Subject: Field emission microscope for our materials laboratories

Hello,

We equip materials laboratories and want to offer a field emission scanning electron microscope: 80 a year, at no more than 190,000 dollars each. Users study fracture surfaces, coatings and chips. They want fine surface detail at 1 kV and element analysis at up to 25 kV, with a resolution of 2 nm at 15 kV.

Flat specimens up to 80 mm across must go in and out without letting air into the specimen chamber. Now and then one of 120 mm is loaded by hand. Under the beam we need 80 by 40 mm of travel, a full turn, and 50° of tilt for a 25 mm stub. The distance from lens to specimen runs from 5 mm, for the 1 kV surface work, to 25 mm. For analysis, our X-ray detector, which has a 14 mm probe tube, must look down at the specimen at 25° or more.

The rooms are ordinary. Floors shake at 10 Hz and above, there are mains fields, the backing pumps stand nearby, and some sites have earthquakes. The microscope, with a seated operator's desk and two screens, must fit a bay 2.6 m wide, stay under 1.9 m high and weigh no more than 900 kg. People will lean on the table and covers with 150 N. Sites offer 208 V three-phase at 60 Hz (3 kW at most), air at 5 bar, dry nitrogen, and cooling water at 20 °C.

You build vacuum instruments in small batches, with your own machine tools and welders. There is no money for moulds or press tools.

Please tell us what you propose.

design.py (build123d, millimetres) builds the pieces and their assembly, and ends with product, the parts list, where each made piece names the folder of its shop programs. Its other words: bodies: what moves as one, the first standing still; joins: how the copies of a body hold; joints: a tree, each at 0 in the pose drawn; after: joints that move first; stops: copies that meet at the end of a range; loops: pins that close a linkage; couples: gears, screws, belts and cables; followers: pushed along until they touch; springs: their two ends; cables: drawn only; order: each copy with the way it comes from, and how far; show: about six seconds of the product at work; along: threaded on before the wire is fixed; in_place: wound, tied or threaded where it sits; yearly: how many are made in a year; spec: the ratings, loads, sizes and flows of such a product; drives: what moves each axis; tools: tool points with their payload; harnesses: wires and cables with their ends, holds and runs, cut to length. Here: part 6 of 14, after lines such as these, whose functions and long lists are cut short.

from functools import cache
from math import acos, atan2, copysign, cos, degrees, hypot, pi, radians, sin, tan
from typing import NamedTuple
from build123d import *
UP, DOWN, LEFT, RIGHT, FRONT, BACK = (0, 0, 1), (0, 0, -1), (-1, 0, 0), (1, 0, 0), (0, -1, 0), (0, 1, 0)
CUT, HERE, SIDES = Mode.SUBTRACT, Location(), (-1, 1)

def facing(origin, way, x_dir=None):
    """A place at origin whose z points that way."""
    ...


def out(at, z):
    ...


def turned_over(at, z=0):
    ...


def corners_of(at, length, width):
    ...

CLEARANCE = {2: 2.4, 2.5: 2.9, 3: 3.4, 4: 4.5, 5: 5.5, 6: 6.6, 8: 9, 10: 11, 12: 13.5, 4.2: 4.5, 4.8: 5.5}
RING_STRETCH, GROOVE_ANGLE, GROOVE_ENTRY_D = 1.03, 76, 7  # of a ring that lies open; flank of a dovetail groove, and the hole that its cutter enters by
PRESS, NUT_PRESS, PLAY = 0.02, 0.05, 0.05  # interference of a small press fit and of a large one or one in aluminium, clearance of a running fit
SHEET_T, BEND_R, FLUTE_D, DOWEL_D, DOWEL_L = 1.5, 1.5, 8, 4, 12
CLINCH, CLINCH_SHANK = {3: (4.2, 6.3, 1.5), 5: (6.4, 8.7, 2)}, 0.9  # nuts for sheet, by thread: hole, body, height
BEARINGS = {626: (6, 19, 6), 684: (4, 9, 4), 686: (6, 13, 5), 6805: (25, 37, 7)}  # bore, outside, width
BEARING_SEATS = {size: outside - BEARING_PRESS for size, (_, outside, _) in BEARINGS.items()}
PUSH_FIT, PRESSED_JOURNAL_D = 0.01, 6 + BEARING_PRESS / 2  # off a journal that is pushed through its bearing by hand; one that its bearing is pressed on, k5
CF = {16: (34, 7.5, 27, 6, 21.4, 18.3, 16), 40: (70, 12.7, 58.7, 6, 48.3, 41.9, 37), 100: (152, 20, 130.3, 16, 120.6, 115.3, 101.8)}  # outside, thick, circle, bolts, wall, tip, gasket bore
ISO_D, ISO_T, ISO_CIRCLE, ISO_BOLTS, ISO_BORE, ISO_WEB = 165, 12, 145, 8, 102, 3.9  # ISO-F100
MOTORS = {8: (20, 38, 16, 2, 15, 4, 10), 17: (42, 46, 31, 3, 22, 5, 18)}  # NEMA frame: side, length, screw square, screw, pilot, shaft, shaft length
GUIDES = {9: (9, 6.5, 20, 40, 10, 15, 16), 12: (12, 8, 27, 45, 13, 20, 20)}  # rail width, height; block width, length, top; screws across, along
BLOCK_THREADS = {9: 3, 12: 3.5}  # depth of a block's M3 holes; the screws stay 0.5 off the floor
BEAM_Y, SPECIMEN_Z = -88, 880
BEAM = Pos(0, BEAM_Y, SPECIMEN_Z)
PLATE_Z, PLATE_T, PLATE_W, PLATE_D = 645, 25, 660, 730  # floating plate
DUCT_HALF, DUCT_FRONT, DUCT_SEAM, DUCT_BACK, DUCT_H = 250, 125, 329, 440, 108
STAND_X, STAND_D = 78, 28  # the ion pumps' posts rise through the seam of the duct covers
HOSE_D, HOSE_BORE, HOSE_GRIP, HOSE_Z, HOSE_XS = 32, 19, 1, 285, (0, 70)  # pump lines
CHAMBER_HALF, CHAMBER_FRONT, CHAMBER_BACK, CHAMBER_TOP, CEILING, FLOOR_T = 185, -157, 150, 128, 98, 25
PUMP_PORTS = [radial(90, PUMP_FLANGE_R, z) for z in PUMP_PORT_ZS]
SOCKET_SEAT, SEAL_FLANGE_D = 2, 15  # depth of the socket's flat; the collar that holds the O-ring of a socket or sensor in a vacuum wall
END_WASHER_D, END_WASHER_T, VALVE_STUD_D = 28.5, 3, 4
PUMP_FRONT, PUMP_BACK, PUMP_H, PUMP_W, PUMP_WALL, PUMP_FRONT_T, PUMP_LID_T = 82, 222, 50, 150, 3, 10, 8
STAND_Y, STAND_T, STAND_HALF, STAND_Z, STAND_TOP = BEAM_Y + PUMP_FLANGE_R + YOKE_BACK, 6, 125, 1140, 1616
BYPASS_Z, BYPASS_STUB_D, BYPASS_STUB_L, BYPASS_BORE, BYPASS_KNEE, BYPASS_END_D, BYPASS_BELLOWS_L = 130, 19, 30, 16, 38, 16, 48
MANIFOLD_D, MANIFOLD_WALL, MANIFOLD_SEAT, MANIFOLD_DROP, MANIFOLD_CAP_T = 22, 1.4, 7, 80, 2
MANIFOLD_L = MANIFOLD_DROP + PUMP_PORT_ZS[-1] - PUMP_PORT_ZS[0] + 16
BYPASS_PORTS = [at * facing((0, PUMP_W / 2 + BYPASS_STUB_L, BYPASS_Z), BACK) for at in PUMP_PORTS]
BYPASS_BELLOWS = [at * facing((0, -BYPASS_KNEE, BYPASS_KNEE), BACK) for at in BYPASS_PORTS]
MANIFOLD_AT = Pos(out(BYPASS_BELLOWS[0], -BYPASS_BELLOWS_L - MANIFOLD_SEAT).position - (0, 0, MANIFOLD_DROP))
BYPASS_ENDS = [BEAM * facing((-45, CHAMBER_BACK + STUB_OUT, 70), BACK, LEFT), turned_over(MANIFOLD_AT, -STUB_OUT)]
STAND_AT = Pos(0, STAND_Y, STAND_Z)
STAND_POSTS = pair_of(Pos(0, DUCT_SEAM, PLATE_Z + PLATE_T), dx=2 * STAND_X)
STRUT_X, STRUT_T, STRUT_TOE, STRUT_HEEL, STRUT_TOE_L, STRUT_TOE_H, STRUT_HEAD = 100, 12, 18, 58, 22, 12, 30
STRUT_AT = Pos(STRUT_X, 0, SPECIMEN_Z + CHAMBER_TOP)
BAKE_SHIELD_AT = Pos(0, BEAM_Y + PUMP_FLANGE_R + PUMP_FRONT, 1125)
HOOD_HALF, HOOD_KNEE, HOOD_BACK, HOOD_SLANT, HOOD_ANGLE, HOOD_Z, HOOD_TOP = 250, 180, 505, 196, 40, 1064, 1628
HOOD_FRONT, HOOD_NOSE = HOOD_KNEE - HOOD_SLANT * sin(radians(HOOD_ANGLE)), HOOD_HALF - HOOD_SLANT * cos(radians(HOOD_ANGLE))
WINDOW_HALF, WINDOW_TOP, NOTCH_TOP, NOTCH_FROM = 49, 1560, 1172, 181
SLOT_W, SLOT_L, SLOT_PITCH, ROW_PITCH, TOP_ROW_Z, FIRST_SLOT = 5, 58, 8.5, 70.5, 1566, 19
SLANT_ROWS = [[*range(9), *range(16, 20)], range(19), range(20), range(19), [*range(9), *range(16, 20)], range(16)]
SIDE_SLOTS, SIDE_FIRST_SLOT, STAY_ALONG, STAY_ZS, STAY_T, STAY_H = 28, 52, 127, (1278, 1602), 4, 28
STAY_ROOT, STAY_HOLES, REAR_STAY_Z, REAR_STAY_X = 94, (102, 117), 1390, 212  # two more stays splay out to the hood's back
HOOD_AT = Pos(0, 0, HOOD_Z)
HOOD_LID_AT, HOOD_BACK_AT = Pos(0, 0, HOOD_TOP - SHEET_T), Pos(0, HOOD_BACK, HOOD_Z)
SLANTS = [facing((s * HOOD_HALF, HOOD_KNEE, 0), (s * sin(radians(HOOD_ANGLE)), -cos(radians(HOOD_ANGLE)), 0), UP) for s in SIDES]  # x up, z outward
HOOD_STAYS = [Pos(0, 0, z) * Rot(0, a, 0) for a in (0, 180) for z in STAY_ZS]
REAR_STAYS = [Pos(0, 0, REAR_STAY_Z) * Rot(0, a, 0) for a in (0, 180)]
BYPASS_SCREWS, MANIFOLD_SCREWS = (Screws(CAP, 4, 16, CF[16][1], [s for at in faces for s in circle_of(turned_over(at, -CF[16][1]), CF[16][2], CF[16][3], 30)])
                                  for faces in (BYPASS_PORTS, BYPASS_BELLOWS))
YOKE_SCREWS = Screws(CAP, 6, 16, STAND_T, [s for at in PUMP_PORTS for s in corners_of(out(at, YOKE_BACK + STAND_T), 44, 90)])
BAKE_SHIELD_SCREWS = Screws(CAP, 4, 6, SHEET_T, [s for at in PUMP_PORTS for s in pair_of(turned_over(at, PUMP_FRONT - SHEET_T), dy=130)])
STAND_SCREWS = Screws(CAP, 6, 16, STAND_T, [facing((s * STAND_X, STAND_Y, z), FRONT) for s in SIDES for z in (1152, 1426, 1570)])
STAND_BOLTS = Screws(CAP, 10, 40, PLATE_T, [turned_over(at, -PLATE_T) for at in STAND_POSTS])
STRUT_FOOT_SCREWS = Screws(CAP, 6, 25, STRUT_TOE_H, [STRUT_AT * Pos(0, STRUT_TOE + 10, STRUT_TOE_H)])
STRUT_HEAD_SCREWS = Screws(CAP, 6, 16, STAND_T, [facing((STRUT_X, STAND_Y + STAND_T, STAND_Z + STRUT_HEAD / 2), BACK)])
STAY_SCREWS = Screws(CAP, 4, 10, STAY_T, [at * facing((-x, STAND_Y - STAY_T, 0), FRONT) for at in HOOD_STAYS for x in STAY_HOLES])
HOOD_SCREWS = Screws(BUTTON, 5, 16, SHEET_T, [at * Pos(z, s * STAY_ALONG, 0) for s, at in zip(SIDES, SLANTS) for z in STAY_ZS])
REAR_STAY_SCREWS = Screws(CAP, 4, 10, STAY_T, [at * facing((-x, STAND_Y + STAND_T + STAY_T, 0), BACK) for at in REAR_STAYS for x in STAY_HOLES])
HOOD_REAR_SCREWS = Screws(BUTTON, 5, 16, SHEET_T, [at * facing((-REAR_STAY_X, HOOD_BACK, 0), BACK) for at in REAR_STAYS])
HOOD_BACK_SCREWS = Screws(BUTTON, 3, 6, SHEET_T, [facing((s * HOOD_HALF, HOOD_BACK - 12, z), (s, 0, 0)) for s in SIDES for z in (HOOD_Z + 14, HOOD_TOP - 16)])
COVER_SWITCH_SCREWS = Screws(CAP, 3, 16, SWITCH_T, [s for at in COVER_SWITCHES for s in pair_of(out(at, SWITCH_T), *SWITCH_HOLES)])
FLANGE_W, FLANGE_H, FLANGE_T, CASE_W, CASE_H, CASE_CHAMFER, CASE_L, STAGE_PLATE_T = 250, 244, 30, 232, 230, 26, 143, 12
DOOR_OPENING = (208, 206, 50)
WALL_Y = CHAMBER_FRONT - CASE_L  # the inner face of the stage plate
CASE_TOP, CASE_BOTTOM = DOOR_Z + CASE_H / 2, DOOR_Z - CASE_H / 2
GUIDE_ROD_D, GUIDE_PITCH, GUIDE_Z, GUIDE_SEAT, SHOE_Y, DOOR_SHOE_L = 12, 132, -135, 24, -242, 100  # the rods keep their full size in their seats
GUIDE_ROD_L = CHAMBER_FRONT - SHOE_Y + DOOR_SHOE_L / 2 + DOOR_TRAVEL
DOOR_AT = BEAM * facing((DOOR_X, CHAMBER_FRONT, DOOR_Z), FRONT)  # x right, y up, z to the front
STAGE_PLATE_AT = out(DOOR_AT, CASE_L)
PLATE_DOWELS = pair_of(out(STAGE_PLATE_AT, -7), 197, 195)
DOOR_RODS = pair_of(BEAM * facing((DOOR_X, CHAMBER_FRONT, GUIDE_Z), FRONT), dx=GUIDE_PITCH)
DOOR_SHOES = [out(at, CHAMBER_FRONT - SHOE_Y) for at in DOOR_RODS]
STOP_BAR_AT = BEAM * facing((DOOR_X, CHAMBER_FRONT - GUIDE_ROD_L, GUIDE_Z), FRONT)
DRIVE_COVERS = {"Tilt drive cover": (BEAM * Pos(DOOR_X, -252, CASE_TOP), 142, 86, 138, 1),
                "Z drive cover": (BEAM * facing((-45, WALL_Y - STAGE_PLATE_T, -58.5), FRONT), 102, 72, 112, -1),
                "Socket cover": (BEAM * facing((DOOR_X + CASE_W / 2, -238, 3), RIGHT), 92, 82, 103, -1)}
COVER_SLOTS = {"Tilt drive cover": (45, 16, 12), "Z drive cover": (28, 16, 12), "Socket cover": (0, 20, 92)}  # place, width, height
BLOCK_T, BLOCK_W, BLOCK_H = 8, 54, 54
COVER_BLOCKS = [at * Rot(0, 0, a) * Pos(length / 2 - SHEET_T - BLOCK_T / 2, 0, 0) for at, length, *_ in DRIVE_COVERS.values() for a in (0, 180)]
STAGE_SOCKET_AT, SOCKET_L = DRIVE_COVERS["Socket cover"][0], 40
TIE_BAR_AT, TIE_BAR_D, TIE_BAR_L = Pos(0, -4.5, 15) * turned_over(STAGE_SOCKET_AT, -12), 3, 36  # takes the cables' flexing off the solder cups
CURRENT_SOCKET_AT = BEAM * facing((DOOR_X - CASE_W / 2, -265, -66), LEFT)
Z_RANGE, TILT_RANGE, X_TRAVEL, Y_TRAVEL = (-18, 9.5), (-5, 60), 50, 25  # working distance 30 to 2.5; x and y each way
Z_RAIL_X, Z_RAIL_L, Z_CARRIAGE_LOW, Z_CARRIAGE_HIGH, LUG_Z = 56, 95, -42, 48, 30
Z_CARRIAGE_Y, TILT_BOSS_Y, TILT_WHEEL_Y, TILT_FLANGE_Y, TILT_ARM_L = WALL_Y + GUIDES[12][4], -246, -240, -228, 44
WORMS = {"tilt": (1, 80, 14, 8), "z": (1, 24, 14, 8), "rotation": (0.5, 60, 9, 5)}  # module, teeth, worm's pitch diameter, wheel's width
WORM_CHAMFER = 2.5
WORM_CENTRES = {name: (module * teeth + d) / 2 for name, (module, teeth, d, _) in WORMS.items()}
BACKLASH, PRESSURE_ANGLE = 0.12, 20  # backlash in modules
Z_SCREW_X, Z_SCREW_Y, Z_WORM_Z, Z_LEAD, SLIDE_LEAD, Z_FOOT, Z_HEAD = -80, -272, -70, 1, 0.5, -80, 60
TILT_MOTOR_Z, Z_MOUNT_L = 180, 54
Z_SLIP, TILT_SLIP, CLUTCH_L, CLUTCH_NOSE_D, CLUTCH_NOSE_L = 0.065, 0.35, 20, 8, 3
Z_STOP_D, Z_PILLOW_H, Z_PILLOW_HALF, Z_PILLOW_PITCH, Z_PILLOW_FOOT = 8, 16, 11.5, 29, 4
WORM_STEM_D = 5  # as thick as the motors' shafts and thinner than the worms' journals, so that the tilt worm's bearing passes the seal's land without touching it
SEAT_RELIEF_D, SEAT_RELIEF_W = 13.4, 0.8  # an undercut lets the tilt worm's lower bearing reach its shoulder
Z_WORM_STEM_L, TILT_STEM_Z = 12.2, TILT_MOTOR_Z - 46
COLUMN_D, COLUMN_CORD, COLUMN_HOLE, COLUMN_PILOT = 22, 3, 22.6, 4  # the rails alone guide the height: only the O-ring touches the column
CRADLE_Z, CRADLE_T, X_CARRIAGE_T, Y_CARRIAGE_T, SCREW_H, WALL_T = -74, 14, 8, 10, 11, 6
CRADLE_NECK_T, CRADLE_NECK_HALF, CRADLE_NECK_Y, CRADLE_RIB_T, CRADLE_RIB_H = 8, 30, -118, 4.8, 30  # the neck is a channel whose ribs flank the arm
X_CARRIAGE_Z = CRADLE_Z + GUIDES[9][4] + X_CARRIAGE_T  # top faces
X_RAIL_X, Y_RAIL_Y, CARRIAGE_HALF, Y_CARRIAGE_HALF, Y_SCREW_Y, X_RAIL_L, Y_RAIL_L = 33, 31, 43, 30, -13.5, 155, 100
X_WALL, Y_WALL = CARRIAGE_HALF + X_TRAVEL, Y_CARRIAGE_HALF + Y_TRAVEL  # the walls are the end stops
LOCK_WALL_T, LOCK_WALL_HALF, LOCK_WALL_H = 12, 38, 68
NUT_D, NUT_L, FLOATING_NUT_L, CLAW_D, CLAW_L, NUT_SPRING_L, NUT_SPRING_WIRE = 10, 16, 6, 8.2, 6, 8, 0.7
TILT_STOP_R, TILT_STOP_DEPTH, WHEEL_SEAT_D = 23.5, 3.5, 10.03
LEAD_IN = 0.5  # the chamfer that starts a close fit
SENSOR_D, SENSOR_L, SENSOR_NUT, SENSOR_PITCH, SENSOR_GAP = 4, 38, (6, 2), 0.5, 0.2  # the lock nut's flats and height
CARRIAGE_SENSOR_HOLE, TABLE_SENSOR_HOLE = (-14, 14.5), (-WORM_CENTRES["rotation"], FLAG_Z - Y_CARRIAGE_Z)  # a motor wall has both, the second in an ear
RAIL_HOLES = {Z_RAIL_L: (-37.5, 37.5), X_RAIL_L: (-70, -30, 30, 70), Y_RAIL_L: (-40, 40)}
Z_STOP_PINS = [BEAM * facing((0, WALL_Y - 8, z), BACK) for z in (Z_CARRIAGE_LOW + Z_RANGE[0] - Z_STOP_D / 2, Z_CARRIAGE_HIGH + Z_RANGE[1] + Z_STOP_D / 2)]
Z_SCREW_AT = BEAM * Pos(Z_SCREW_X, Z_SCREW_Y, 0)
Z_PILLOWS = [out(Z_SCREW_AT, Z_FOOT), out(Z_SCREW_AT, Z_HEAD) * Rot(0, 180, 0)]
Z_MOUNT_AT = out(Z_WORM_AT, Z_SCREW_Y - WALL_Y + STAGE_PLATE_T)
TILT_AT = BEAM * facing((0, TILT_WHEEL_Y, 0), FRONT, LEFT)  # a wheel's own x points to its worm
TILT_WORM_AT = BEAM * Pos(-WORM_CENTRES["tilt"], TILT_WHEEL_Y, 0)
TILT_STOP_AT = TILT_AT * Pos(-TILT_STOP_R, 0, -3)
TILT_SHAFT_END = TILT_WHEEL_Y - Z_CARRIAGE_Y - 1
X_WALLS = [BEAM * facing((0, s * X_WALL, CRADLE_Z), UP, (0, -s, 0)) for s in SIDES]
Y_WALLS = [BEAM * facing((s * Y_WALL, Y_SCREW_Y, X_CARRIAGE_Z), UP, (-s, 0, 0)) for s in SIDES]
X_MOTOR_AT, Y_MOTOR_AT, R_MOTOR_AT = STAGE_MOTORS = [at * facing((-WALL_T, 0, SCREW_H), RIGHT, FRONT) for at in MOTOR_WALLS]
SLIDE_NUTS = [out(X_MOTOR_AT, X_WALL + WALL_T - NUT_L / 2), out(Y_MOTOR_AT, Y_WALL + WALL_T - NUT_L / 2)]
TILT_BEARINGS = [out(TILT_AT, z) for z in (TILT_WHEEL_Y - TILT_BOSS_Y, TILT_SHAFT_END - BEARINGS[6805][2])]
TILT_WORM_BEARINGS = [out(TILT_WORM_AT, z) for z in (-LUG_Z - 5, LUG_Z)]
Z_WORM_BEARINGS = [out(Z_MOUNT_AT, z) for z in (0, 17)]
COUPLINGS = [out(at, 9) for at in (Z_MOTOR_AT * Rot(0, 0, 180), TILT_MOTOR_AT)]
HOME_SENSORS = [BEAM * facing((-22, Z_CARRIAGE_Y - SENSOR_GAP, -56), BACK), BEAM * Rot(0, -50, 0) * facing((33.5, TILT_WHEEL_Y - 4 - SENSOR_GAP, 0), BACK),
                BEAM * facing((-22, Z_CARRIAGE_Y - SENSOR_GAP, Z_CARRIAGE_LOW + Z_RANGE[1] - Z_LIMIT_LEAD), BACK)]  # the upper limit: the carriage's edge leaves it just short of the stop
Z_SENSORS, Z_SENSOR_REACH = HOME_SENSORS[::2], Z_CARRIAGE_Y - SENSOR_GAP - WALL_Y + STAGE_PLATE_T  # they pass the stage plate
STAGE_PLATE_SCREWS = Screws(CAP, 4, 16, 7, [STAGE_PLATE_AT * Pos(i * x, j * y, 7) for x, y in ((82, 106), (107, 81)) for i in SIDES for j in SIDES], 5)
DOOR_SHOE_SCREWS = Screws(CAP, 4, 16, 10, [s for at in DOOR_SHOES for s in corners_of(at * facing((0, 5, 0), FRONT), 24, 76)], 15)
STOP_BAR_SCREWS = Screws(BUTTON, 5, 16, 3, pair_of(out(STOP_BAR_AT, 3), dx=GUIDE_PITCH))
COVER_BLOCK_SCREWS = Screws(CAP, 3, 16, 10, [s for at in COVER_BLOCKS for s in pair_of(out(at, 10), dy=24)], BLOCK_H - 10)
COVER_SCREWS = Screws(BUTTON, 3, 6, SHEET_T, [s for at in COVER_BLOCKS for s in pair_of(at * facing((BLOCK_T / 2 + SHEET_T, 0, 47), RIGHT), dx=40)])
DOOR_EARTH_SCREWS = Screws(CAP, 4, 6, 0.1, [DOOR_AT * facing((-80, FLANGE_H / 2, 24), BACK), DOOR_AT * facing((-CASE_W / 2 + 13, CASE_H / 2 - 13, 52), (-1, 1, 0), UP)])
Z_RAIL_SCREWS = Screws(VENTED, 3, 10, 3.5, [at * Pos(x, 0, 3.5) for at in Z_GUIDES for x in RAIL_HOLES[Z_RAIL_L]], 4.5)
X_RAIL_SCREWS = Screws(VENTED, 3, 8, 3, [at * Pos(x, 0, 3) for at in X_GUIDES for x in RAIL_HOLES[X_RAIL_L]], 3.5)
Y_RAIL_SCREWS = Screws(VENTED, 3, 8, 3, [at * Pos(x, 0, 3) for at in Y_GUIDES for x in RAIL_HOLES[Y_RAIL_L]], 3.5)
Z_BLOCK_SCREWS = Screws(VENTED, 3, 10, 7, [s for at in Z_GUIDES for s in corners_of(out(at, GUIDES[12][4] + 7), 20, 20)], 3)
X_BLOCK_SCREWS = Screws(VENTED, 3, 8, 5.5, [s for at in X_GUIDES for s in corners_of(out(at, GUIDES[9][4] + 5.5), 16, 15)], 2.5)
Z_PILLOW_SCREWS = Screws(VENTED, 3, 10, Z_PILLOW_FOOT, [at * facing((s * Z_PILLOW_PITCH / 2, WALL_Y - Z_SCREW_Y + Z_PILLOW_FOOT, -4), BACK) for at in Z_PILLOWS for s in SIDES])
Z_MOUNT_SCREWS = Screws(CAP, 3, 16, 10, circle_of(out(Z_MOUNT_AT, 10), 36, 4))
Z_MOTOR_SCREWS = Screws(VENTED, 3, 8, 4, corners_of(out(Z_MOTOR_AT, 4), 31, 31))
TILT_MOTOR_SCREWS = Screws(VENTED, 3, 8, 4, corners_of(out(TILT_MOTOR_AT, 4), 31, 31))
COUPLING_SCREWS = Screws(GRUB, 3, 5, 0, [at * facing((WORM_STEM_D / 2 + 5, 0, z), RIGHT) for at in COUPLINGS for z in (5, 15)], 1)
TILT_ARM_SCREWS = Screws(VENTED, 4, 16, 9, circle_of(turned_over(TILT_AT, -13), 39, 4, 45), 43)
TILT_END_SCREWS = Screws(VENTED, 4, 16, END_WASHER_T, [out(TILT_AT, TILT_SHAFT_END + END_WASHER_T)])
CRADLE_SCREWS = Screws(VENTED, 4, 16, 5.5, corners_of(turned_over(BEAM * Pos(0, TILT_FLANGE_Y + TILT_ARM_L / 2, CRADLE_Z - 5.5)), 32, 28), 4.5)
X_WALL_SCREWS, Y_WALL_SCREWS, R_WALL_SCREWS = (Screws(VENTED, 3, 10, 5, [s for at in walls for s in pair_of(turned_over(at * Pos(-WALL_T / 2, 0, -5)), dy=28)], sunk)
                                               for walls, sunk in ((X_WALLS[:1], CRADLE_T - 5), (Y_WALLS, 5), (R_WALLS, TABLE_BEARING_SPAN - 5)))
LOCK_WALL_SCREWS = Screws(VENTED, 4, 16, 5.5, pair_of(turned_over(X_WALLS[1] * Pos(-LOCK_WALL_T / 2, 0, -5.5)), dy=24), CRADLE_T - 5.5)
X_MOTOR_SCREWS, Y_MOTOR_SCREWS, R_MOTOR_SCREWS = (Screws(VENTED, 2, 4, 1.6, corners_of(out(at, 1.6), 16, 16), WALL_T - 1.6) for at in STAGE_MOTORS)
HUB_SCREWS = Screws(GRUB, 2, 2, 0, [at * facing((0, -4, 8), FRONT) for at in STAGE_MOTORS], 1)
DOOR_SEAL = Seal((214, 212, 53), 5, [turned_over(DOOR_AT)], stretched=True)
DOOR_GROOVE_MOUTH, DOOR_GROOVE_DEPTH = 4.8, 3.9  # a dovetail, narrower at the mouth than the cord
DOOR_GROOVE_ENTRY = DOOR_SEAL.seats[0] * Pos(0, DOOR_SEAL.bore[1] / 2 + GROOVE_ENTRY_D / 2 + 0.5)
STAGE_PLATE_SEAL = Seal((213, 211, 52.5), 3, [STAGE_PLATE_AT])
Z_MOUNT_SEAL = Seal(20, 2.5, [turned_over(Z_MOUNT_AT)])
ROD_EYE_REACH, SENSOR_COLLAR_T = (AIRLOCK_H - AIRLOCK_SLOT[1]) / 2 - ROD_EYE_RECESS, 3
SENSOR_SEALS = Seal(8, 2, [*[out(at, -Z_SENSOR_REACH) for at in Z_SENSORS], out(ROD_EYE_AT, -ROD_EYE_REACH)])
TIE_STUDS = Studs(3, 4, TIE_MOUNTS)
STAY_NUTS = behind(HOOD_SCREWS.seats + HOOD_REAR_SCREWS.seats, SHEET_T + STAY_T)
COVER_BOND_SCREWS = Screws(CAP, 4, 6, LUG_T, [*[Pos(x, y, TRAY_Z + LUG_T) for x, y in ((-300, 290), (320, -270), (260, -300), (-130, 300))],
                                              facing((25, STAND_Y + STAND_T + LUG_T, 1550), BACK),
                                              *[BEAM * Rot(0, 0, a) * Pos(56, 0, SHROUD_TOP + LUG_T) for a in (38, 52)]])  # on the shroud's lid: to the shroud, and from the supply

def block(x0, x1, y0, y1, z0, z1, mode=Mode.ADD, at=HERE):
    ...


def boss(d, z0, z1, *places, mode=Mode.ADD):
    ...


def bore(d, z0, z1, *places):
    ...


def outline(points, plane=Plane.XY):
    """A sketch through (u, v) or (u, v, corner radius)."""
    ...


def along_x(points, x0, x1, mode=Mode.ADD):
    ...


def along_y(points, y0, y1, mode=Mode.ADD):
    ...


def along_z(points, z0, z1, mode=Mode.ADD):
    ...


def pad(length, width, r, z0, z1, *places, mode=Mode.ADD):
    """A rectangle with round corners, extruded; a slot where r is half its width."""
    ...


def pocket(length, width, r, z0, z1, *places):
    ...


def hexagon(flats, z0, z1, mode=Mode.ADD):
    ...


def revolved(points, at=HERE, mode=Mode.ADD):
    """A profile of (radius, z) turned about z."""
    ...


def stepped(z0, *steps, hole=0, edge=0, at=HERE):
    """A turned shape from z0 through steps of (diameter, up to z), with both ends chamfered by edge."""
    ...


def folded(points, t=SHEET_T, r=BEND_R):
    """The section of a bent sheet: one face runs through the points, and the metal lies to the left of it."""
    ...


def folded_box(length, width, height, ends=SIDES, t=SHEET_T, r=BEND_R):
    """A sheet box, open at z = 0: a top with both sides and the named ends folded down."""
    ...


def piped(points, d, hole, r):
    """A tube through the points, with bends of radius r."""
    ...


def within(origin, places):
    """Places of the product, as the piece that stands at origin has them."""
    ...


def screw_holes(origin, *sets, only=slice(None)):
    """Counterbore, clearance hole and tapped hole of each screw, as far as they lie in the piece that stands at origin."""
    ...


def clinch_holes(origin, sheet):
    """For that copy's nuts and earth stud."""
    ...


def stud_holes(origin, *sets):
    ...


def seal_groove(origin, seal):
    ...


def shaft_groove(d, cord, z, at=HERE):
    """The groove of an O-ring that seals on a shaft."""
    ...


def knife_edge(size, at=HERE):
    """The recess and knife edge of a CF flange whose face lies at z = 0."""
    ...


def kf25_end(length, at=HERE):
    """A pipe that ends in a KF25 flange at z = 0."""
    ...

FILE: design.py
@cache
def make_bypass_valve():
    outlet = BYPASS_PORTS[0].inverse() * BYPASS_BELLOWS[0]
    with BuildPart() as valve:
        stepped(0, (CF[16][0], 12), (BYPASS_STUB_D, BYPASS_KNEE))
        stepped(0, (CF[16][0], 12), (BYPASS_STUB_D, 22), (30, 72), (18, 84), at=outlet)
        with BuildSketch(Plane(out(outlet, 84))) as spindle:
            RegularPolygon(4, 6, major_radius=False)
        extrude(spindle.sketch, 10)
        bore(BYPASS_BORE - 1, 0, BYPASS_KNEE)
        bore(BYPASS_BORE, 0, BYPASS_KNEE + 10, outlet)
        for at in (HERE, outlet):
            knife_edge(16, turned_over(at))
        screw_holes(BYPASS_PORTS[0], BYPASS_SCREWS, MANIFOLD_SCREWS)
    return valve.part


@cache
def make_bypass_bellows():
    """It takes up the pumps' errors of height and their growth in the bake."""
    with BuildPart() as bellows:
        stepped(-BYPASS_BELLOWS_L, (BYPASS_END_D, 10 - BYPASS_BELLOWS_L), (BYPASS_STUB_D, -CF[16][1]), (CF[16][0], 0), hole=BYPASS_END_D - 2)
        knife_edge(16)
        screw_holes(BYPASS_BELLOWS[0], MANIFOLD_SCREWS)
    return bellows.part


def make_bypass_manifold():
    with BuildPart() as tube:
        stepped(0, (MANIFOLD_D, MANIFOLD_L), hole=MANIFOLD_D - 2 * MANIFOLD_WALL)
        bore(BYPASS_END_D + 0.1, -BYPASS_BELLOWS_L - MANIFOLD_SEAT, 0, *within(MANIFOLD_AT, BYPASS_BELLOWS))
    return tube.part


def make_manifold_cap():
    with BuildPart() as cap:
        boss(MANIFOLD_D, 0, MANIFOLD_CAP_T)
    return cap.part


def make_bypass_line():
    ends = [turned_over(at, ISO_WEB) for at in BYPASS_ENDS]
    a, b = (out(at, -20).position for at in ends)
    with BuildPart() as line:
        piped([a, (a.X, b.Y, a.Z), (b.X, b.Y, a.Z), b], 26, HOSE_BORE - 2, 70)
        for at in ends:
            kf25_end(24, at)
    return line.part


def make_stand_plate():
    height = STAND_TOP - STAND_Z
    with BuildPart() as plate:
        pad(2 * STAND_HALF, height, 4, 0, STAND_T, facing((0, 0, height / 2), BACK))
        screw_holes(STAND_AT, YOKE_SCREWS, STAND_SCREWS, STRUT_HEAD_SCREWS, STAY_SCREWS, REAR_STAY_SCREWS, COVER_SWITCH_SCREWS, COVER_BOND_SCREWS)
        stud_holes(STAND_AT, TIE_STUDS)
    return plate.part


@cache
def make_stand_post():
    foot = PLATE_Z + PLATE_T
    with BuildPart() as post:
        stepped(0, (STAND_D, STAND_TOP - 20 - foot), edge=1)
        block(-STAND_D, STAND_D, -STAND_D, STAND_Y + STAND_T - DUCT_SEAM, STAND_Z - 5 - foot, STAND_TOP - foot, CUT)
        screw_holes(STAND_POSTS[0], STAND_SCREWS, STAND_BOLTS)
    return post.part

def make_stand_strut():
    low = STAND_Z - SPECIMEN_Z - CHAMBER_TOP
    with BuildPart() as strut:
        along_x([(STRUT_TOE, 0), (STRUT_HEEL, 0), (STAND_Y, low), (STAND_Y, low + STRUT_HEAD), (STAND_Y - 16, low + STRUT_HEAD, 10),
                 (STRUT_TOE + STRUT_TOE_L, STRUT_TOE_H, 10), (STRUT_TOE, STRUT_TOE_H)], -STRUT_T / 2, STRUT_T / 2)
        screw_holes(STRUT_AT, STRUT_FOOT_SCREWS, STRUT_HEAD_SCREWS)
    return strut.part


def make_bake_shield():
    """It keeps the heat of the pumps' bake from the column."""
    with BuildPart() as shield:
        along_x(folded([(-72, -28), (-72, 0), (0, 0), (0, 420)]), -104, 104)
        bore(CF[40][0] + 2, 0, PUMP_FRONT, *within(BAKE_SHIELD_AT, PUMP_PORTS))
        screw_holes(BAKE_SHIELD_AT, BAKE_SHIELD_SCREWS)
    return shield.part


# ---- Hood
def hood_plan():
    left = [(-HOOD_HALF, HOOD_BACK), (-HOOD_HALF, HOOD_KNEE), (-HOOD_NOSE, HOOD_FRONT)]
    return left + [(-x, y) for x, y in left[::-1]]


def make_hood():
    slots = []
    for row, columns in enumerate(SLANT_ROWS):
        z, stagger = TOP_ROW_Z - HOOD_Z - row * ROW_PITCH, row % 2 / 2
        for s, slant in zip(SIDES, SLANTS):
            slots += [slant * Pos(z, s * (FIRST_SLOT + (k + stagger) * SLOT_PITCH), 0) for k in columns]
            slots += [facing((s * HOOD_HALF, HOOD_KNEE + SIDE_FIRST_SLOT + (k + stagger) * SLOT_PITCH, z), (s, 0, 0), UP) for k in range(SIDE_SLOTS - row % 2)]
    with BuildPart() as hood:
        along_z(folded(hood_plan()), 0, HOOD_TOP - SHEET_T - HOOD_Z)
        block(-WINDOW_HALF, WINDOW_HALF, 0, HOOD_KNEE, 0, WINDOW_TOP - HOOD_Z, CUT)
        block(-HOOD_NOSE, HOOD_NOSE, 0, HOOD_KNEE, 0, NOTCH_TOP - HOOD_Z, CUT)
        for s, slant in zip(SIDES, SLANTS):
            block(16, NOTCH_TOP - HOOD_Z, s * NOTCH_FROM, s * (HOOD_SLANT + 5), -10, 10, CUT, slant)
            block(0, 16, s * (NOTCH_FROM + 9), s * (HOOD_SLANT + 5), -10, 10, CUT, slant)
        screw_holes(HOOD_AT, HOOD_SCREWS, HOOD_BACK_SCREWS)
        pocket(SLOT_L, SLOT_W, SLOT_W / 2, -2 * SHEET_T, SHEET_T, *slots)
    return hood.part


def make_hood_lid():
    with BuildPart() as lid:
        along_z([(*p, SHEET_T + BEND_R) for p in hood_plan()], 0, SHEET_T)
        pocket(SLOT_W, SLOT_L, SLOT_W / 2, 0, SHEET_T, *[Pos(2 * SLOT_PITCH * k, y, 0) for k in range(-11, 12) for y in (330, 330 + ROW_PITCH)])
        clinch_holes(HOOD_LID_AT, "Hood lid-1")
    return lid.part


def make_hood_back():
    x = HOOD_HALF - SHEET_T
    with BuildPart() as back:
        along_z(folded([(x, -22), (x, 0), (-x, 0), (-x, -22)]), 0, HOOD_TOP - HOOD_Z - 2)
        pocket(SLOT_W, SLOT_L, SLOT_W / 2, -SHEET_T, 0,
               *[facing((2 * SLOT_PITCH * k, 0, TOP_ROW_Z - HOOD_Z - row * ROW_PITCH), BACK) for k in range(-12, 13) for row in (0, 1, 4, 5)])
        clinch_holes(HOOD_BACK_AT, "Hood back-1")
        screw_holes(HOOD_BACK_AT, HOOD_REAR_SCREWS)
    return back.part


@cache
def make_hood_stay():
    knee, tip = ((SLANTS[0] * Pos(0, -s, -SHEET_T)).position for s in (STAY_ALONG - 22, STAY_ALONG + 12))
    with BuildPart() as stay:
        along_z(folded([(-STAY_ROOT, STAND_Y), (knee.X, STAND_Y), (knee.X, knee.Y), (tip.X, tip.Y)], STAY_T, STAY_T), -STAY_H / 2, STAY_H / 2)
        screw_holes(HOOD_STAYS[0], STAY_SCREWS)
        bore(CLINCH[HOOD_SCREWS.d][0], -STAY_T - 1, 1, *within(HOOD_STAYS[0], STAY_NUTS))
    return stay.part


@cache
def make_rear_stay():
    root, back = STAND_Y + STAND_T + STAY_T, HOOD_BACK - SHEET_T
    with BuildPart() as stay:
        along_z(folded([(-STAY_ROOT, root), (-STAND_HALF - 10, root), (22 - REAR_STAY_X, back), (-REAR_STAY_X - 12, back)], STAY_T, STAY_T), -STAY_H / 2, STAY_H / 2)
        screw_holes(REAR_STAYS[0], REAR_STAY_SCREWS)
        bore(CLINCH[HOOD_REAR_SCREWS.d][0], -STAY_T - 1, 1, *within(REAR_STAYS[0], STAY_NUTS))
    return stay.part


def make_cable_bridge():
    with BuildPart() as bridge:
        along_y(folded([(-34, 0), (-19, 0), (-19, 36), (19, 36), (19, 0), (34, 0)]), -30, 30)
    return bridge.part


# ---- Bought drive parts
@cache
def make_motor(frame):
    side, length, square, screw, pilot, shaft, _ = MOTORS[frame]
    with BuildPart() as motor:
        block(-side / 2, side / 2, -side / 2, side / 2, -length, 0)
        chamfer(motor.edges().filter_by(Axis.Z), (side - square) / 4)
        boss(pilot, 0, 1.5)
        bore(shaft + PLAY, 4 - length, 1.5)
        bore(screw, -2 * screw, 0, *corners_of(HERE, square, square))
    return motor.part


@cache
def make_motor_shaft(frame):
    _, length, _, _, _, d, reach = MOTORS[frame]
    with BuildPart() as shaft:
        stepped(4 - length, (d, reach), edge=0.3)
    return shaft.part


@cache
def make_guide_rail(size, length):
    width, height = GUIDES[size][:2]
    with BuildPart() as rail:
        block(-length / 2, length / 2, -width / 2, width / 2, 0, height)
        for s in SIDES:
            block(-length / 2, length / 2, s * width / 2, s * (width / 2 - 1), height - 3, height - 1.5, CUT)
        bore(3.5, 0, height, *[Pos(x, 0, 0) for x in RAIL_HOLES[length]])
        bore(6, 3.5 if size == 12 else 3, height, *[Pos(x, 0, 0) for x in RAIL_HOLES[length]])
    return rail.part


@cache
def make_guide_block(size):
    rail, height, width, length, top, across, along = GUIDES[size]
    y, gap = rail / 2, 0.02
    side = [(y + gap, 0), (y + gap, height - 3 + gap), (y - 1 + gap, height - 3 + gap), (y - 1 + gap, height - 1.5 - gap),
            (y + gap, height - 1.5 - gap), (y + gap, height + gap)]
    with BuildPart() as carriage:
        block(-length / 2, length / 2, -width / 2, width / 2, 2, top)
        along_x(side + [(-u, z) for u, z in side[::-1]], -length / 2, length / 2, CUT)
        bore(3, top - BLOCK_THREADS[size], top, *corners_of(HERE, along, across))
    return carriage.part


@cache
def make_slip_clutch():
    """On the Z worm its nose bears on the outer bearing's ring."""
    with BuildPart() as clutch:
        stepped(0, (16, CLUTCH_L), (CLUTCH_NOSE_D, CLUTCH_L + CLUTCH_NOSE_L), hole=WORM_STEM_D, edge=0.2)
        screw_holes(COUPLINGS[0], COUPLING_SCREWS)
    return clutch.part


@cache
def make_sensor(d):
    with BuildPart() as sensor:
        stepped(-SENSOR_L, (d, 0), edge=0.3)
    return sensor.part


def make_wall_sensor(d, reach):
    """It is screwed home through a vacuum wall, onto the O-ring in its collar."""
    with BuildPart() as sensor:
        stepped(-SENSOR_L, (6, -reach - SENSOR_COLLAR_T), (SEAL_FLANGE_D, -reach), (d, 0), edge=0.3)
        hexagon(8, -reach - SENSOR_COLLAR_T - 4, -reach - SENSOR_COLLAR_T)
        seal_groove(HERE, SENSOR_SEALS._replace(seats=[Pos(0, 0, -reach)]))
    return sensor.part


@cache
def make_dowel(d, length):
    with BuildPart() as pin:
        stepped(0, (d, length), edge=d / 10)
    return pin.part


# ---- Worm gears: one start, right hand
def blunt_worm_ends(worm):
    """Chamfers to under the root, so that the thread runs out without a feather edge."""
    chamfer(worm.edges().filter_by(GeomType.CIRCLE).group_by(Edge.radius)[-1], WORM_CHAMFER)


def worm_thread(name, length, middle=0):
    """Cuts the groove, which faces +x at the middle."""
    module, _, d, _ = WORMS[name]
    lead, slope = pi * module, tan(radians(PRESSURE_ANGLE))
    flank = [(d / 2 + h * module, lead / 4 + h * module * slope) for h in (-1.2, 1.2)]
    groove = outline(flank + [(r, -z) for r, z in flank[::-1]], Plane.XZ).face()
    turn = Solid.sweep(groove, Wire([Edge.make_helix(lead, lead, d / 2)]), is_frenet=True)
    turns = int(length / 2 / lead) + 2
    for k in range(-turns, turns):
        add(turn.moved(Pos(0, 0, middle + k * lead)), mode=CUT, clean=False)


def wheel_teeth(name):
    """A helical wheel about z = 0, with a tooth on +x."""
    module, teeth, worm, width = WORMS[name]
    r, angle = module * teeth / 2, radians(PRESSURE_ANGLE)
    base, root, tip = r * cos(angle), r - 1.25 * module, r + module
    start, twist = max(base, root), degrees(width * module / worm / r)
    def flank(radius, side, k):
        roll = acos(min(base / radius, 1))
        half = (pi / 2 - BACKLASH) / teeth + tan(angle) - angle - tan(roll) + roll
        turn = 2 * pi * k / teeth + side * half - radians(twist) / 2
        return radius * cos(turn), radius * sin(turn), -width / 2
    edges = []
    for k in range(teeth):
        for side in SIDES:
            edges.append(Edge.make_three_point_arc(*[flank(radius, side, k) for radius in (start, r, tip)]))
            if start > root:
                edges.append(Edge.make_line(flank(root, side, k), flank(start, side, k)))
        edges += [Edge.make_line(flank(tip, -1, k), flank(tip, 1, k)), Edge.make_line(flank(root, 1, k), flank(root, -1, k + 1))]
    add(Solid.extrude_linear_with_rotation(Face(Wire(edges)), (0, 0, -width / 2), (0, 0, width), twist))


def wheel_bore(name, d):
    """With a lead-in at either mouth."""
    r, half = d / 2, WORMS[name][3] / 2
    revolved([(0, -half), (r + LEAD_IN, -half), (r, LEAD_IN - half), (r, half - LEAD_IN), (r + LEAD_IN, half), (0, half)], mode=CUT)


# ---- Stage door
def case_outline():
    x, y, c = CASE_W / 2, CASE_H / 2, CASE_CHAMFER
    right = [(x - c, -y, 3), (x, c - y, 3), (x, y - c, 3), (x - c, y, 3)]
    return right + [(-u, v, r) for u, v, r in right[::-1]]


def door_groove():
    length, width, r = DOOR_SEAL.bore
    x, flare = length / 2, DOOR_GROOVE_DEPTH / tan(radians(GROOVE_ANGLE))
    with BuildSketch(mode=Mode.PRIVATE) as way:
        RectangleRounded(length, width, r)
    section = outline([(x, 0), (x + DOOR_GROOVE_MOUTH, 0), (x + DOOR_GROOVE_MOUTH + flare, DOOR_GROOVE_DEPTH), (x - flare, DOOR_GROOVE_DEPTH)], Plane.XZ)
    sweep(section, way.wire(), mode=CUT)
    bore(GROOVE_ENTRY_D, -DOOR_GROOVE_DEPTH, 0, DOOR_AT.inverse() * DOOR_GROOVE_ENTRY)


def make_stage_case():
    with BuildPart() as case:
        pad(FLANGE_W, FLANGE_H, 6, 0, FLANGE_T)
        along_z(case_outline(), FLANGE_T, CASE_L)
        pocket(*DOOR_OPENING, 0, CASE_L)
        column, socket, current = within(DOOR_AT, [TILT_WORM_AT, STAGE_SOCKET_AT, CURRENT_SOCKET_AT])
        bore(COLUMN_HOLE, CASE_TOP - 20, CASE_TOP, column)
        shaft_groove(COLUMN_D - 0.2, COLUMN_CORD, CASE_TOP - 6, column)
        bore(DOWEL_D, -1, DOWEL_L, *within(DOOR_AT, PLATE_DOWELS))
        bore(36, -14, 0, socket)
        bore(12, -20, 0, current)
        door_groove()
        seal_groove(DOOR_AT, STAGE_PLATE_SEAL)
        screw_holes(DOOR_AT, STAGE_PLATE_SCREWS, DOOR_SHOE_SCREWS, COVER_BLOCK_SCREWS, DOOR_EARTH_SCREWS)
        stud_holes(DOOR_AT, TIE_STUDS)
    return case.part


def make_stage_plate():
    with BuildPart() as plate:
        along_z(case_outline(), 0, STAGE_PLATE_T)
        chamfer(plate.edges().group_by(Axis.Z)[-1], 1)
        bore(17, -STAGE_PLATE_T, 0, STAGE_PLATE_AT.inverse() * Z_MOUNT_AT)
        bore(Z_STOP_D, 0, 8, *within(STAGE_PLATE_AT, Z_STOP_PINS))
        bore(DOWEL_D + PLAY, 0, DOWEL_L + 1, *within(STAGE_PLATE_AT, PLATE_DOWELS))
        bore(SENSOR_D, -SENSOR_L, 0, *within(STAGE_PLATE_AT, Z_SENSORS))
        screw_holes(STAGE_PLATE_AT, STAGE_PLATE_SCREWS, Z_RAIL_SCREWS, Z_PILLOW_SCREWS, Z_MOUNT_SCREWS, COVER_BLOCK_SCREWS)
        stud_holes(STAGE_PLATE_AT, TIE_STUDS)
    return plate.part


@cache
def make_door_rod():
    with BuildPart() as rod:
        stepped(-GUIDE_SEAT, (GUIDE_ROD_D - PLAY, GUIDE_ROD_L), edge=0.8)
        screw_holes(DOOR_RODS[0], STOP_BAR_SCREWS)
    return rod.part


@cache
def make_door_shoe():
    with BuildPart() as shoe:
        block(-18, 18, -10, CASE_BOTTOM - GUIDE_Z, -DOOR_SHOE_L / 2, DOOR_SHOE_L / 2)
        chamfer(shoe.edges().filter_by(Axis.Z), 1)
        bore(GUIDE_ROD_D, -DOOR_SHOE_L / 2, DOOR_SHOE_L / 2)
        screw_holes(DOOR_SHOES[0], DOOR_SHOE_SCREWS)
    return shoe.part


def make_stop_bar():
    with BuildPart() as bar:
        pad(GUIDE_PITCH + 16, 16, 3, 0, 3)
        screw_holes(STOP_BAR_AT, STOP_BAR_SCREWS)
    return bar.part


@cache
def make_cover_block():
    with BuildPart() as post:
        block(-BLOCK_T / 2, BLOCK_T / 2, -BLOCK_W / 2, BLOCK_W / 2, 0, BLOCK_H)
        screw_holes(COVER_BLOCKS[0], COVER_BLOCK_SCREWS, COVER_SCREWS)
    return post.part


def make_drive_cover(name):
    at, *size, plate_end = DRIVE_COVERS[name]
    with BuildPart() as cover:
        folded_box(*size, ends=(-plate_end,))
        screw_holes(at, COVER_SCREWS)
    return cover.part


def make_cover_plate(name):
    _, length, width, height, side = DRIVE_COVERS[name]
    x, top, (slot_x, slot_w, slot_h) = length / 2 - SHEET_T, height - SHEET_T, COVER_SLOTS[name]
    with BuildPart() as plate:
        along_y([(-x, 0), (x, 0), (x, top, BEND_R), (-x, top, BEND_R)], *sorted((side * width / 2, side * (width / 2 - SHEET_T))))
        pocket(slot_w, 2 * slot_h, 6, 0, width, facing((slot_x, 0, 0), (0, side, 0)))
    return plate.part


def make_stage_socket():
    with BuildPart() as socket:
        stepped(-12, (36, 0), (48, 8), (34, SOCKET_L), edge=1)
        stepped(-1, (TIE_BAR_D, TIE_BAR_L), (TIE_BAR_D + 1, TIE_BAR_L + 1), at=STAGE_SOCKET_AT.inverse() * TIE_BAR_AT)
    return socket.part


def make_current_socket():
    with BuildPart() as socket:
        stepped(-10, (12, 0), (26, 4), (14, 16), (10, 44), edge=0.5)
    return socket.part


# ---- Stage: height
def make_z_carriage(relieved=True):
    y, worm = Z_CARRIAGE_Y, -WORM_CENTRES["tilt"]
    with BuildPart() as carriage:
        along_y([(-71, Z_CARRIAGE_LOW), (71, Z_CARRIAGE_LOW), (71, Z_CARRIAGE_HIGH), (-71, Z_CARRIAGE_HIGH),
                 (-71, 10, 4), (Z_SCREW_X - 11, 10), (Z_SCREW_X - 11, -10), (-71, -10, 4)], y, y + 10)
        boss(56, 0, TILT_BOSS_Y - y, facing((0, y, 0), BACK))
        block(worm - 15, worm + 15, y, TILT_WHEEL_Y + 14, LUG_Z, Z_CARRIAGE_HIGH)
        block(worm - 11, worm + 11, y, TILT_WHEEL_Y + 10, Z_CARRIAGE_LOW, -LUG_Z)
        block(Z_SCREW_X - 11, -70, y, Z_SCREW_Y + 11, -10, 10)
        tilt, column, screw = within(BEAM, [TILT_AT, TILT_WORM_AT, Z_SCREW_AT])
        bore(34, 0, 60, tilt)
        bore(BEARING_SEATS[6805], 0, BEARINGS[6805][2], *within(BEAM, TILT_BEARINGS), out(tilt, TILT_SHAFT_END - 1))
        bore(20, LUG_Z, Z_CARRIAGE_HIGH, column)
        bore(COLUMN_D, Z_CARRIAGE_HIGH - COLUMN_PILOT, Z_CARRIAGE_HIGH, column)
        bore(BEARING_SEATS[686], -LUG_Z - 5, -LUG_Z, column)
        if relieved:
            bore(SEAT_RELIEF_D, 0, SEAT_RELIEF_W, *within(BEAM, TILT_WORM_BEARINGS[:1]))
        bore(11, Z_CARRIAGE_LOW, -LUG_Z, column)
        bore(14, -10, 10, screw)
        bore(SENSOR_D, -50, 0, *within(BEAM, HOME_SENSORS[1:2]))
        with BuildSketch(Plane(out(tilt, TILT_WHEEL_Y - TILT_BOSS_Y))):  # its ends stop the tilt
            SlotArc(Edge.make_circle(TILT_STOP_R, start_angle=180 + TILT_RANGE[0], end_angle=180 + TILT_RANGE[1]), DOWEL_D + 0.2)
        extrude(amount=TILT_STOP_DEPTH, dir=FRONT, mode=CUT)
        screw_holes(BEAM, Z_BLOCK_SCREWS)
    return carriage.part


def make_z_nut():
    with BuildPart() as nut:
        stepped(-13, (17, -10), (14 + NUT_PRESS, 10), hole=8, edge=0.3)
    return nut.part


def make_z_lead_screw():
    with BuildPart() as screw:
        stepped(Z_FOOT - BEARINGS[626][2], (PRESSED_JOURNAL_D, Z_FOOT), (8, Z_WORM_Z - 7), (13, Z_WORM_Z - 4), (WHEEL_SEAT_D, Z_WORM_Z + 4), (8, Z_HEAD),
                (PRESSED_JOURNAL_D, Z_HEAD + BEARINGS[626][2]), edge=0.4)
    return screw.part


def make_z_wheel():
    with BuildPart() as wheel:
        wheel_teeth("z")
        wheel_bore("z", 10)
    return wheel.part


@cache
def make_z_pillow_block():
    """The lead screw only pushes it toward its heel, from which its screws stand far off."""
    wall, foot = WALL_Y - Z_SCREW_Y, Z_PILLOW_PITCH / 2 + 3.5
    with BuildPart() as pillow:
        block(-Z_PILLOW_HALF, Z_PILLOW_HALF, wall, 13, -Z_PILLOW_H, 0)
        block(-foot, foot, wall, wall + Z_PILLOW_FOOT, -Z_PILLOW_H, 0)
        bore(BEARINGS[626][1], -BEARINGS[626][2], 0)
        bore(16, -Z_PILLOW_H, 0)
        screw_holes(Z_PILLOWS[0], Z_PILLOW_SCREWS)
    return pillow.part


def make_z_worm(threaded=True):
    seat = Z_SCREW_Y - WALL_Y + STAGE_PLATE_T
    tip = seat + Z_MOUNT_L - 20
    with BuildPart() as worm:
        stepped(-11, (16, 11), (8, seat), (6 - PUSH_FIT, tip - Z_WORM_STEM_L), (WORM_STEM_D, tip))
        blunt_worm_ends(worm)
        if threaded:
            worm_thread("z", 22)
    return worm.part


def motor_lantern(z):
    """The flange of a NEMA 17 motor at z, over the room for its coupling."""
    pad(44, 44, 5, z - 4, z)
    bore(22.05, z - 32, z)


def make_z_motor_mount():
    with BuildPart() as mount:
        pad(44, 44, 5, 0, Z_MOUNT_SCREWS.grip)
        boss(29, Z_MOUNT_SCREWS.grip, Z_MOUNT_L)
        motor_lantern(Z_MOUNT_L)
        bore(6.5, 0, Z_MOUNT_L)
        bore(BEARING_SEATS[686], 0, 5, *within(Z_MOUNT_AT, Z_WORM_BEARINGS))
        bore(10, -0.5, 5.5, *within(Z_MOUNT_AT, Z_WORM_BEARINGS))
        shaft_groove(6, 2, 11)
        pocket(6, 18, 3, 0, 20, facing((0, 0, Z_MOUNT_L - 19), LEFT))  # key to the coupling
        seal_groove(Z_MOUNT_AT, Z_MOUNT_SEAL)
        screw_holes(Z_MOUNT_AT, Z_MOUNT_SCREWS, Z_MOTOR_SCREWS)
    return mount.part


# ---- Stage: tilt
def make_tilt_shaft():
    with BuildPart() as shaft:
        stepped(TILT_WHEEL_Y - TILT_FLANGE_Y, (50, -4), (28 - 0.02, TILT_WHEEL_Y - TILT_BOSS_Y), (25 - PUSH_FIT, TILT_SHAFT_END), edge=0.5)
        screw_holes(TILT_AT, TILT_ARM_SCREWS, TILT_END_SCREWS)
    return shaft.part


def make_end_washer():
    """It seats the gun valve's spring, and holds the tilt shaft in its bearings."""
    with BuildPart() as washer:
        stepped(0, (END_WASHER_D, END_WASHER_T), hole=CLEARANCE[VALVE_STUD_D], edge=0.3)
    return washer.part


def make_tilt_wheel():
    with BuildPart() as wheel:
        wheel_teeth("tilt")
        wheel_bore("tilt", 28)
        bore(6, 0, 10, *within(TILT_AT, HOME_SENSORS[1:2]))
        bore(DOWEL_D, -2, DOWEL_L, TILT_AT.inverse() * TILT_STOP_AT)
        screw_holes(TILT_AT, TILT_ARM_SCREWS)
    return wheel.part


def make_tilt_worm(threaded=True):
    with BuildPart() as worm:
        stepped(-LUG_Z - 5, (6 - PUSH_FIT, -LUG_Z), (8, -14), (16, 14), (8, LUG_Z), (PRESSED_JOURNAL_D, LUG_Z + 5), (5.5, TILT_STEM_Z), (WORM_STEM_D, TILT_MOTOR_Z - 20), edge=LEAD_IN)
        blunt_worm_ends(worm)
        if threaded:
            worm_thread("tilt", 28)
    return worm.part


def make_tilt_column():
    """It slides through the roof of the case, so that the tilt motor rides with the height outside the vacuum."""
    with BuildPart() as column:
        stepped(LUG_Z, (20, Z_CARRIAGE_HIGH - COLUMN_PILOT - 2), (18.4, Z_CARRIAGE_HIGH - COLUMN_PILOT), (COLUMN_D - PLAY, TILT_MOTOR_Z - 44), (29, TILT_MOTOR_Z), hole=WORM_STEM_D + 0.5, edge=0.5)
        motor_lantern(TILT_MOTOR_Z)
        bore(11, LUG_Z, TILT_MOTOR_Z - 44)
        bore(BEARINGS[686][1], LUG_Z, LUG_Z + 5)
        shaft_groove(WORM_STEM_D, 2, TILT_MOTOR_Z - 38)
        bore(CLUTCH_NOSE_D + 2, TILT_MOTOR_Z - 33, TILT_MOTOR_Z)
        pocket(6, 18, 3, 0, 20, facing((0, 0, TILT_MOTOR_Z - 19), RIGHT))  # key to the coupling
        screw_holes(TILT_WORM_AT, TILT_MOTOR_SCREWS)
    return column.part


def make_tilt_arm():
    y = TILT_FLANGE_Y
    with BuildPart() as arm:
        pad(50, 250, 25, 0, TILT_ARM_L, facing((0, y, -100), BACK))
        block(-30, 30, y, y + TILT_ARM_L, -230, CRADLE_Z, CUT)
        along_x([(y + 16, 30), (y + 16, -24, 8), (y + TILT_ARM_L, -56), (y + TILT_ARM_L, 30)], -30, 30, CUT)
        screw_holes(BEAM, TILT_ARM_SCREWS, CRADLE_SCREWS)
        stud_holes(BEAM, TIE_STUDS)
    return arm.part

def make_tilt_cradle():
    half, rib_end = CRADLE_NECK_HALF, -X_WALL - 1
    right = [(half, TILT_FLANGE_Y), (half, rib_end + 5, 10), (42, -80, 6), (42, 82, 6), (24, X_WALL + LOCK_WALL_T + 1, 3)]
    with BuildPart() as cradle:
        along_z(right + [(-x, *rest) for x, *rest in right[::-1]], CRADLE_Z - CRADLE_T, CRADLE_Z)
        block(-half, half, TILT_FLANGE_Y, CRADLE_NECK_Y, CRADLE_Z - CRADLE_T, CRADLE_Z - CRADLE_NECK_T, CUT)
        for s in SIDES:
            block(s * half, s * (half - CRADLE_RIB_T), TILT_FLANGE_Y, rib_end, CRADLE_Z, CRADLE_Z + CRADLE_RIB_H)
        screw_holes(BEAM, CRADLE_SCREWS, X_RAIL_SCREWS, X_WALL_SCREWS, LOCK_WALL_SCREWS)
    return cradle.part


# ---- Stage: slides and rotation
@cache
def make_motor_wall():
    top, ear = 2 * SCREW_H + 1, TABLE_SENSOR_HOLE[0] - SENSOR_D
    with BuildPart() as wall:
        along_x([(-18, 0), (18, 0), (18, top), (ear, top, 2), (ear, 16, 2), (-18, 10, 6)], -WALL_T, 0)
        bore(MOTORS[8][4] + 0.05, 0, WALL_T, facing((-WALL_T, 0, SCREW_H), RIGHT))
        bore(SENSOR_D, 0, WALL_T, *[facing((-WALL_T, *hole), RIGHT) for hole in (CARRIAGE_SENSOR_HOLE, TABLE_SENSOR_HOLE)])
        screw_holes(X_WALLS[0], X_WALL_SCREWS, X_MOTOR_SCREWS)
    return wall.part


def end_wall(half, height, t):
    along_x([(-18, 0), (18, 0), (half, height, 3), (-half, height, 3)], -t, 0)
    bore(BEARING_SEATS[684], 1, t, facing((0, 0, SCREW_H), LEFT))
    bore(8, 0, t, facing((0, 0, SCREW_H), LEFT))


@cache
def make_end_wall():
    with BuildPart() as wall:
        end_wall(18, 19, WALL_T)
        screw_holes(Y_WALLS[1], Y_WALL_SCREWS)
    return wall.part


def make_lock_wall():
    """The stage lock presses on its back with 250 N, at any height and tilt."""
    with BuildPart() as wall:
        end_wall(LOCK_WALL_HALF, LOCK_WALL_H, LOCK_WALL_T)
        screw_holes(X_WALLS[1], LOCK_WALL_SCREWS)
    return wall.part


def motor_hub():
    bore(MOTORS[8][5], 0, 11)
    screw_holes(X_MOTOR_AT, HUB_SCREWS)


def slide_screw(half):
    end = WALL_T + 2 * half
    stepped(2, (9, 13), (6, end - 2), (5.4, end + 1), (4 - PUSH_FIT, end + 5), edge=0.3)
    motor_hub()


def make_x_lead_screw():
    with BuildPart() as screw:
        slide_screw(X_WALL)
    return screw.part


def make_y_lead_screw():
    with BuildPart() as screw:
        slide_screw(Y_WALL)
    return screw.part


@cache
def make_slide_nut():
    with BuildPart() as nut:
        clawed_nut(NUT_D + NUT_PRESS, NUT_L)
    return nut.part


@cache
def make_floating_nut():
    """A spring of 7 N pushes it against the other flank of the thread, so that the slide has no backlash."""
    with BuildPart() as nut:
        clawed_nut(NUT_D, FLOATING_NUT_L)
    return nut.part


def nut_seat(at):
    """The nut is pressed against a shoulder from the motor's side."""
    bore(NUT_D + 0.5, -CARRIAGE_HALF, 0, at)
    bore(NUT_D, 0, NUT_L, at)
    bore(8, NUT_L, NUT_L + CARRIAGE_HALF, at)


def clawed_nut(d, length):
    """The claws of two nuts overlap, and keep them from turning on each other."""
    stepped(-CLAW_L, (CLAW_D, 0), (d, length), hole=6, edge=0.3)
    block(-d, d, -d, PLAY, -CLAW_L, 0, CUT)


def make_x_carriage():
    half, under = Y_WALL + WALL_T + 1, X_CARRIAGE_Z - X_CARRIAGE_T
    with BuildPart() as carriage:
        pad(2 * half, 2 * CARRIAGE_HALF, 3, under, X_CARRIAGE_Z)
        block(-9, 9, -CARRIAGE_HALF, CARRIAGE_HALF, CRADLE_Z + 3, under)
        nut_seat(BEAM.inverse() * SLIDE_NUTS[0])
        screw_holes(BEAM, X_BLOCK_SCREWS, Y_RAIL_SCREWS, Y_WALL_SCREWS)
    return carriage.part
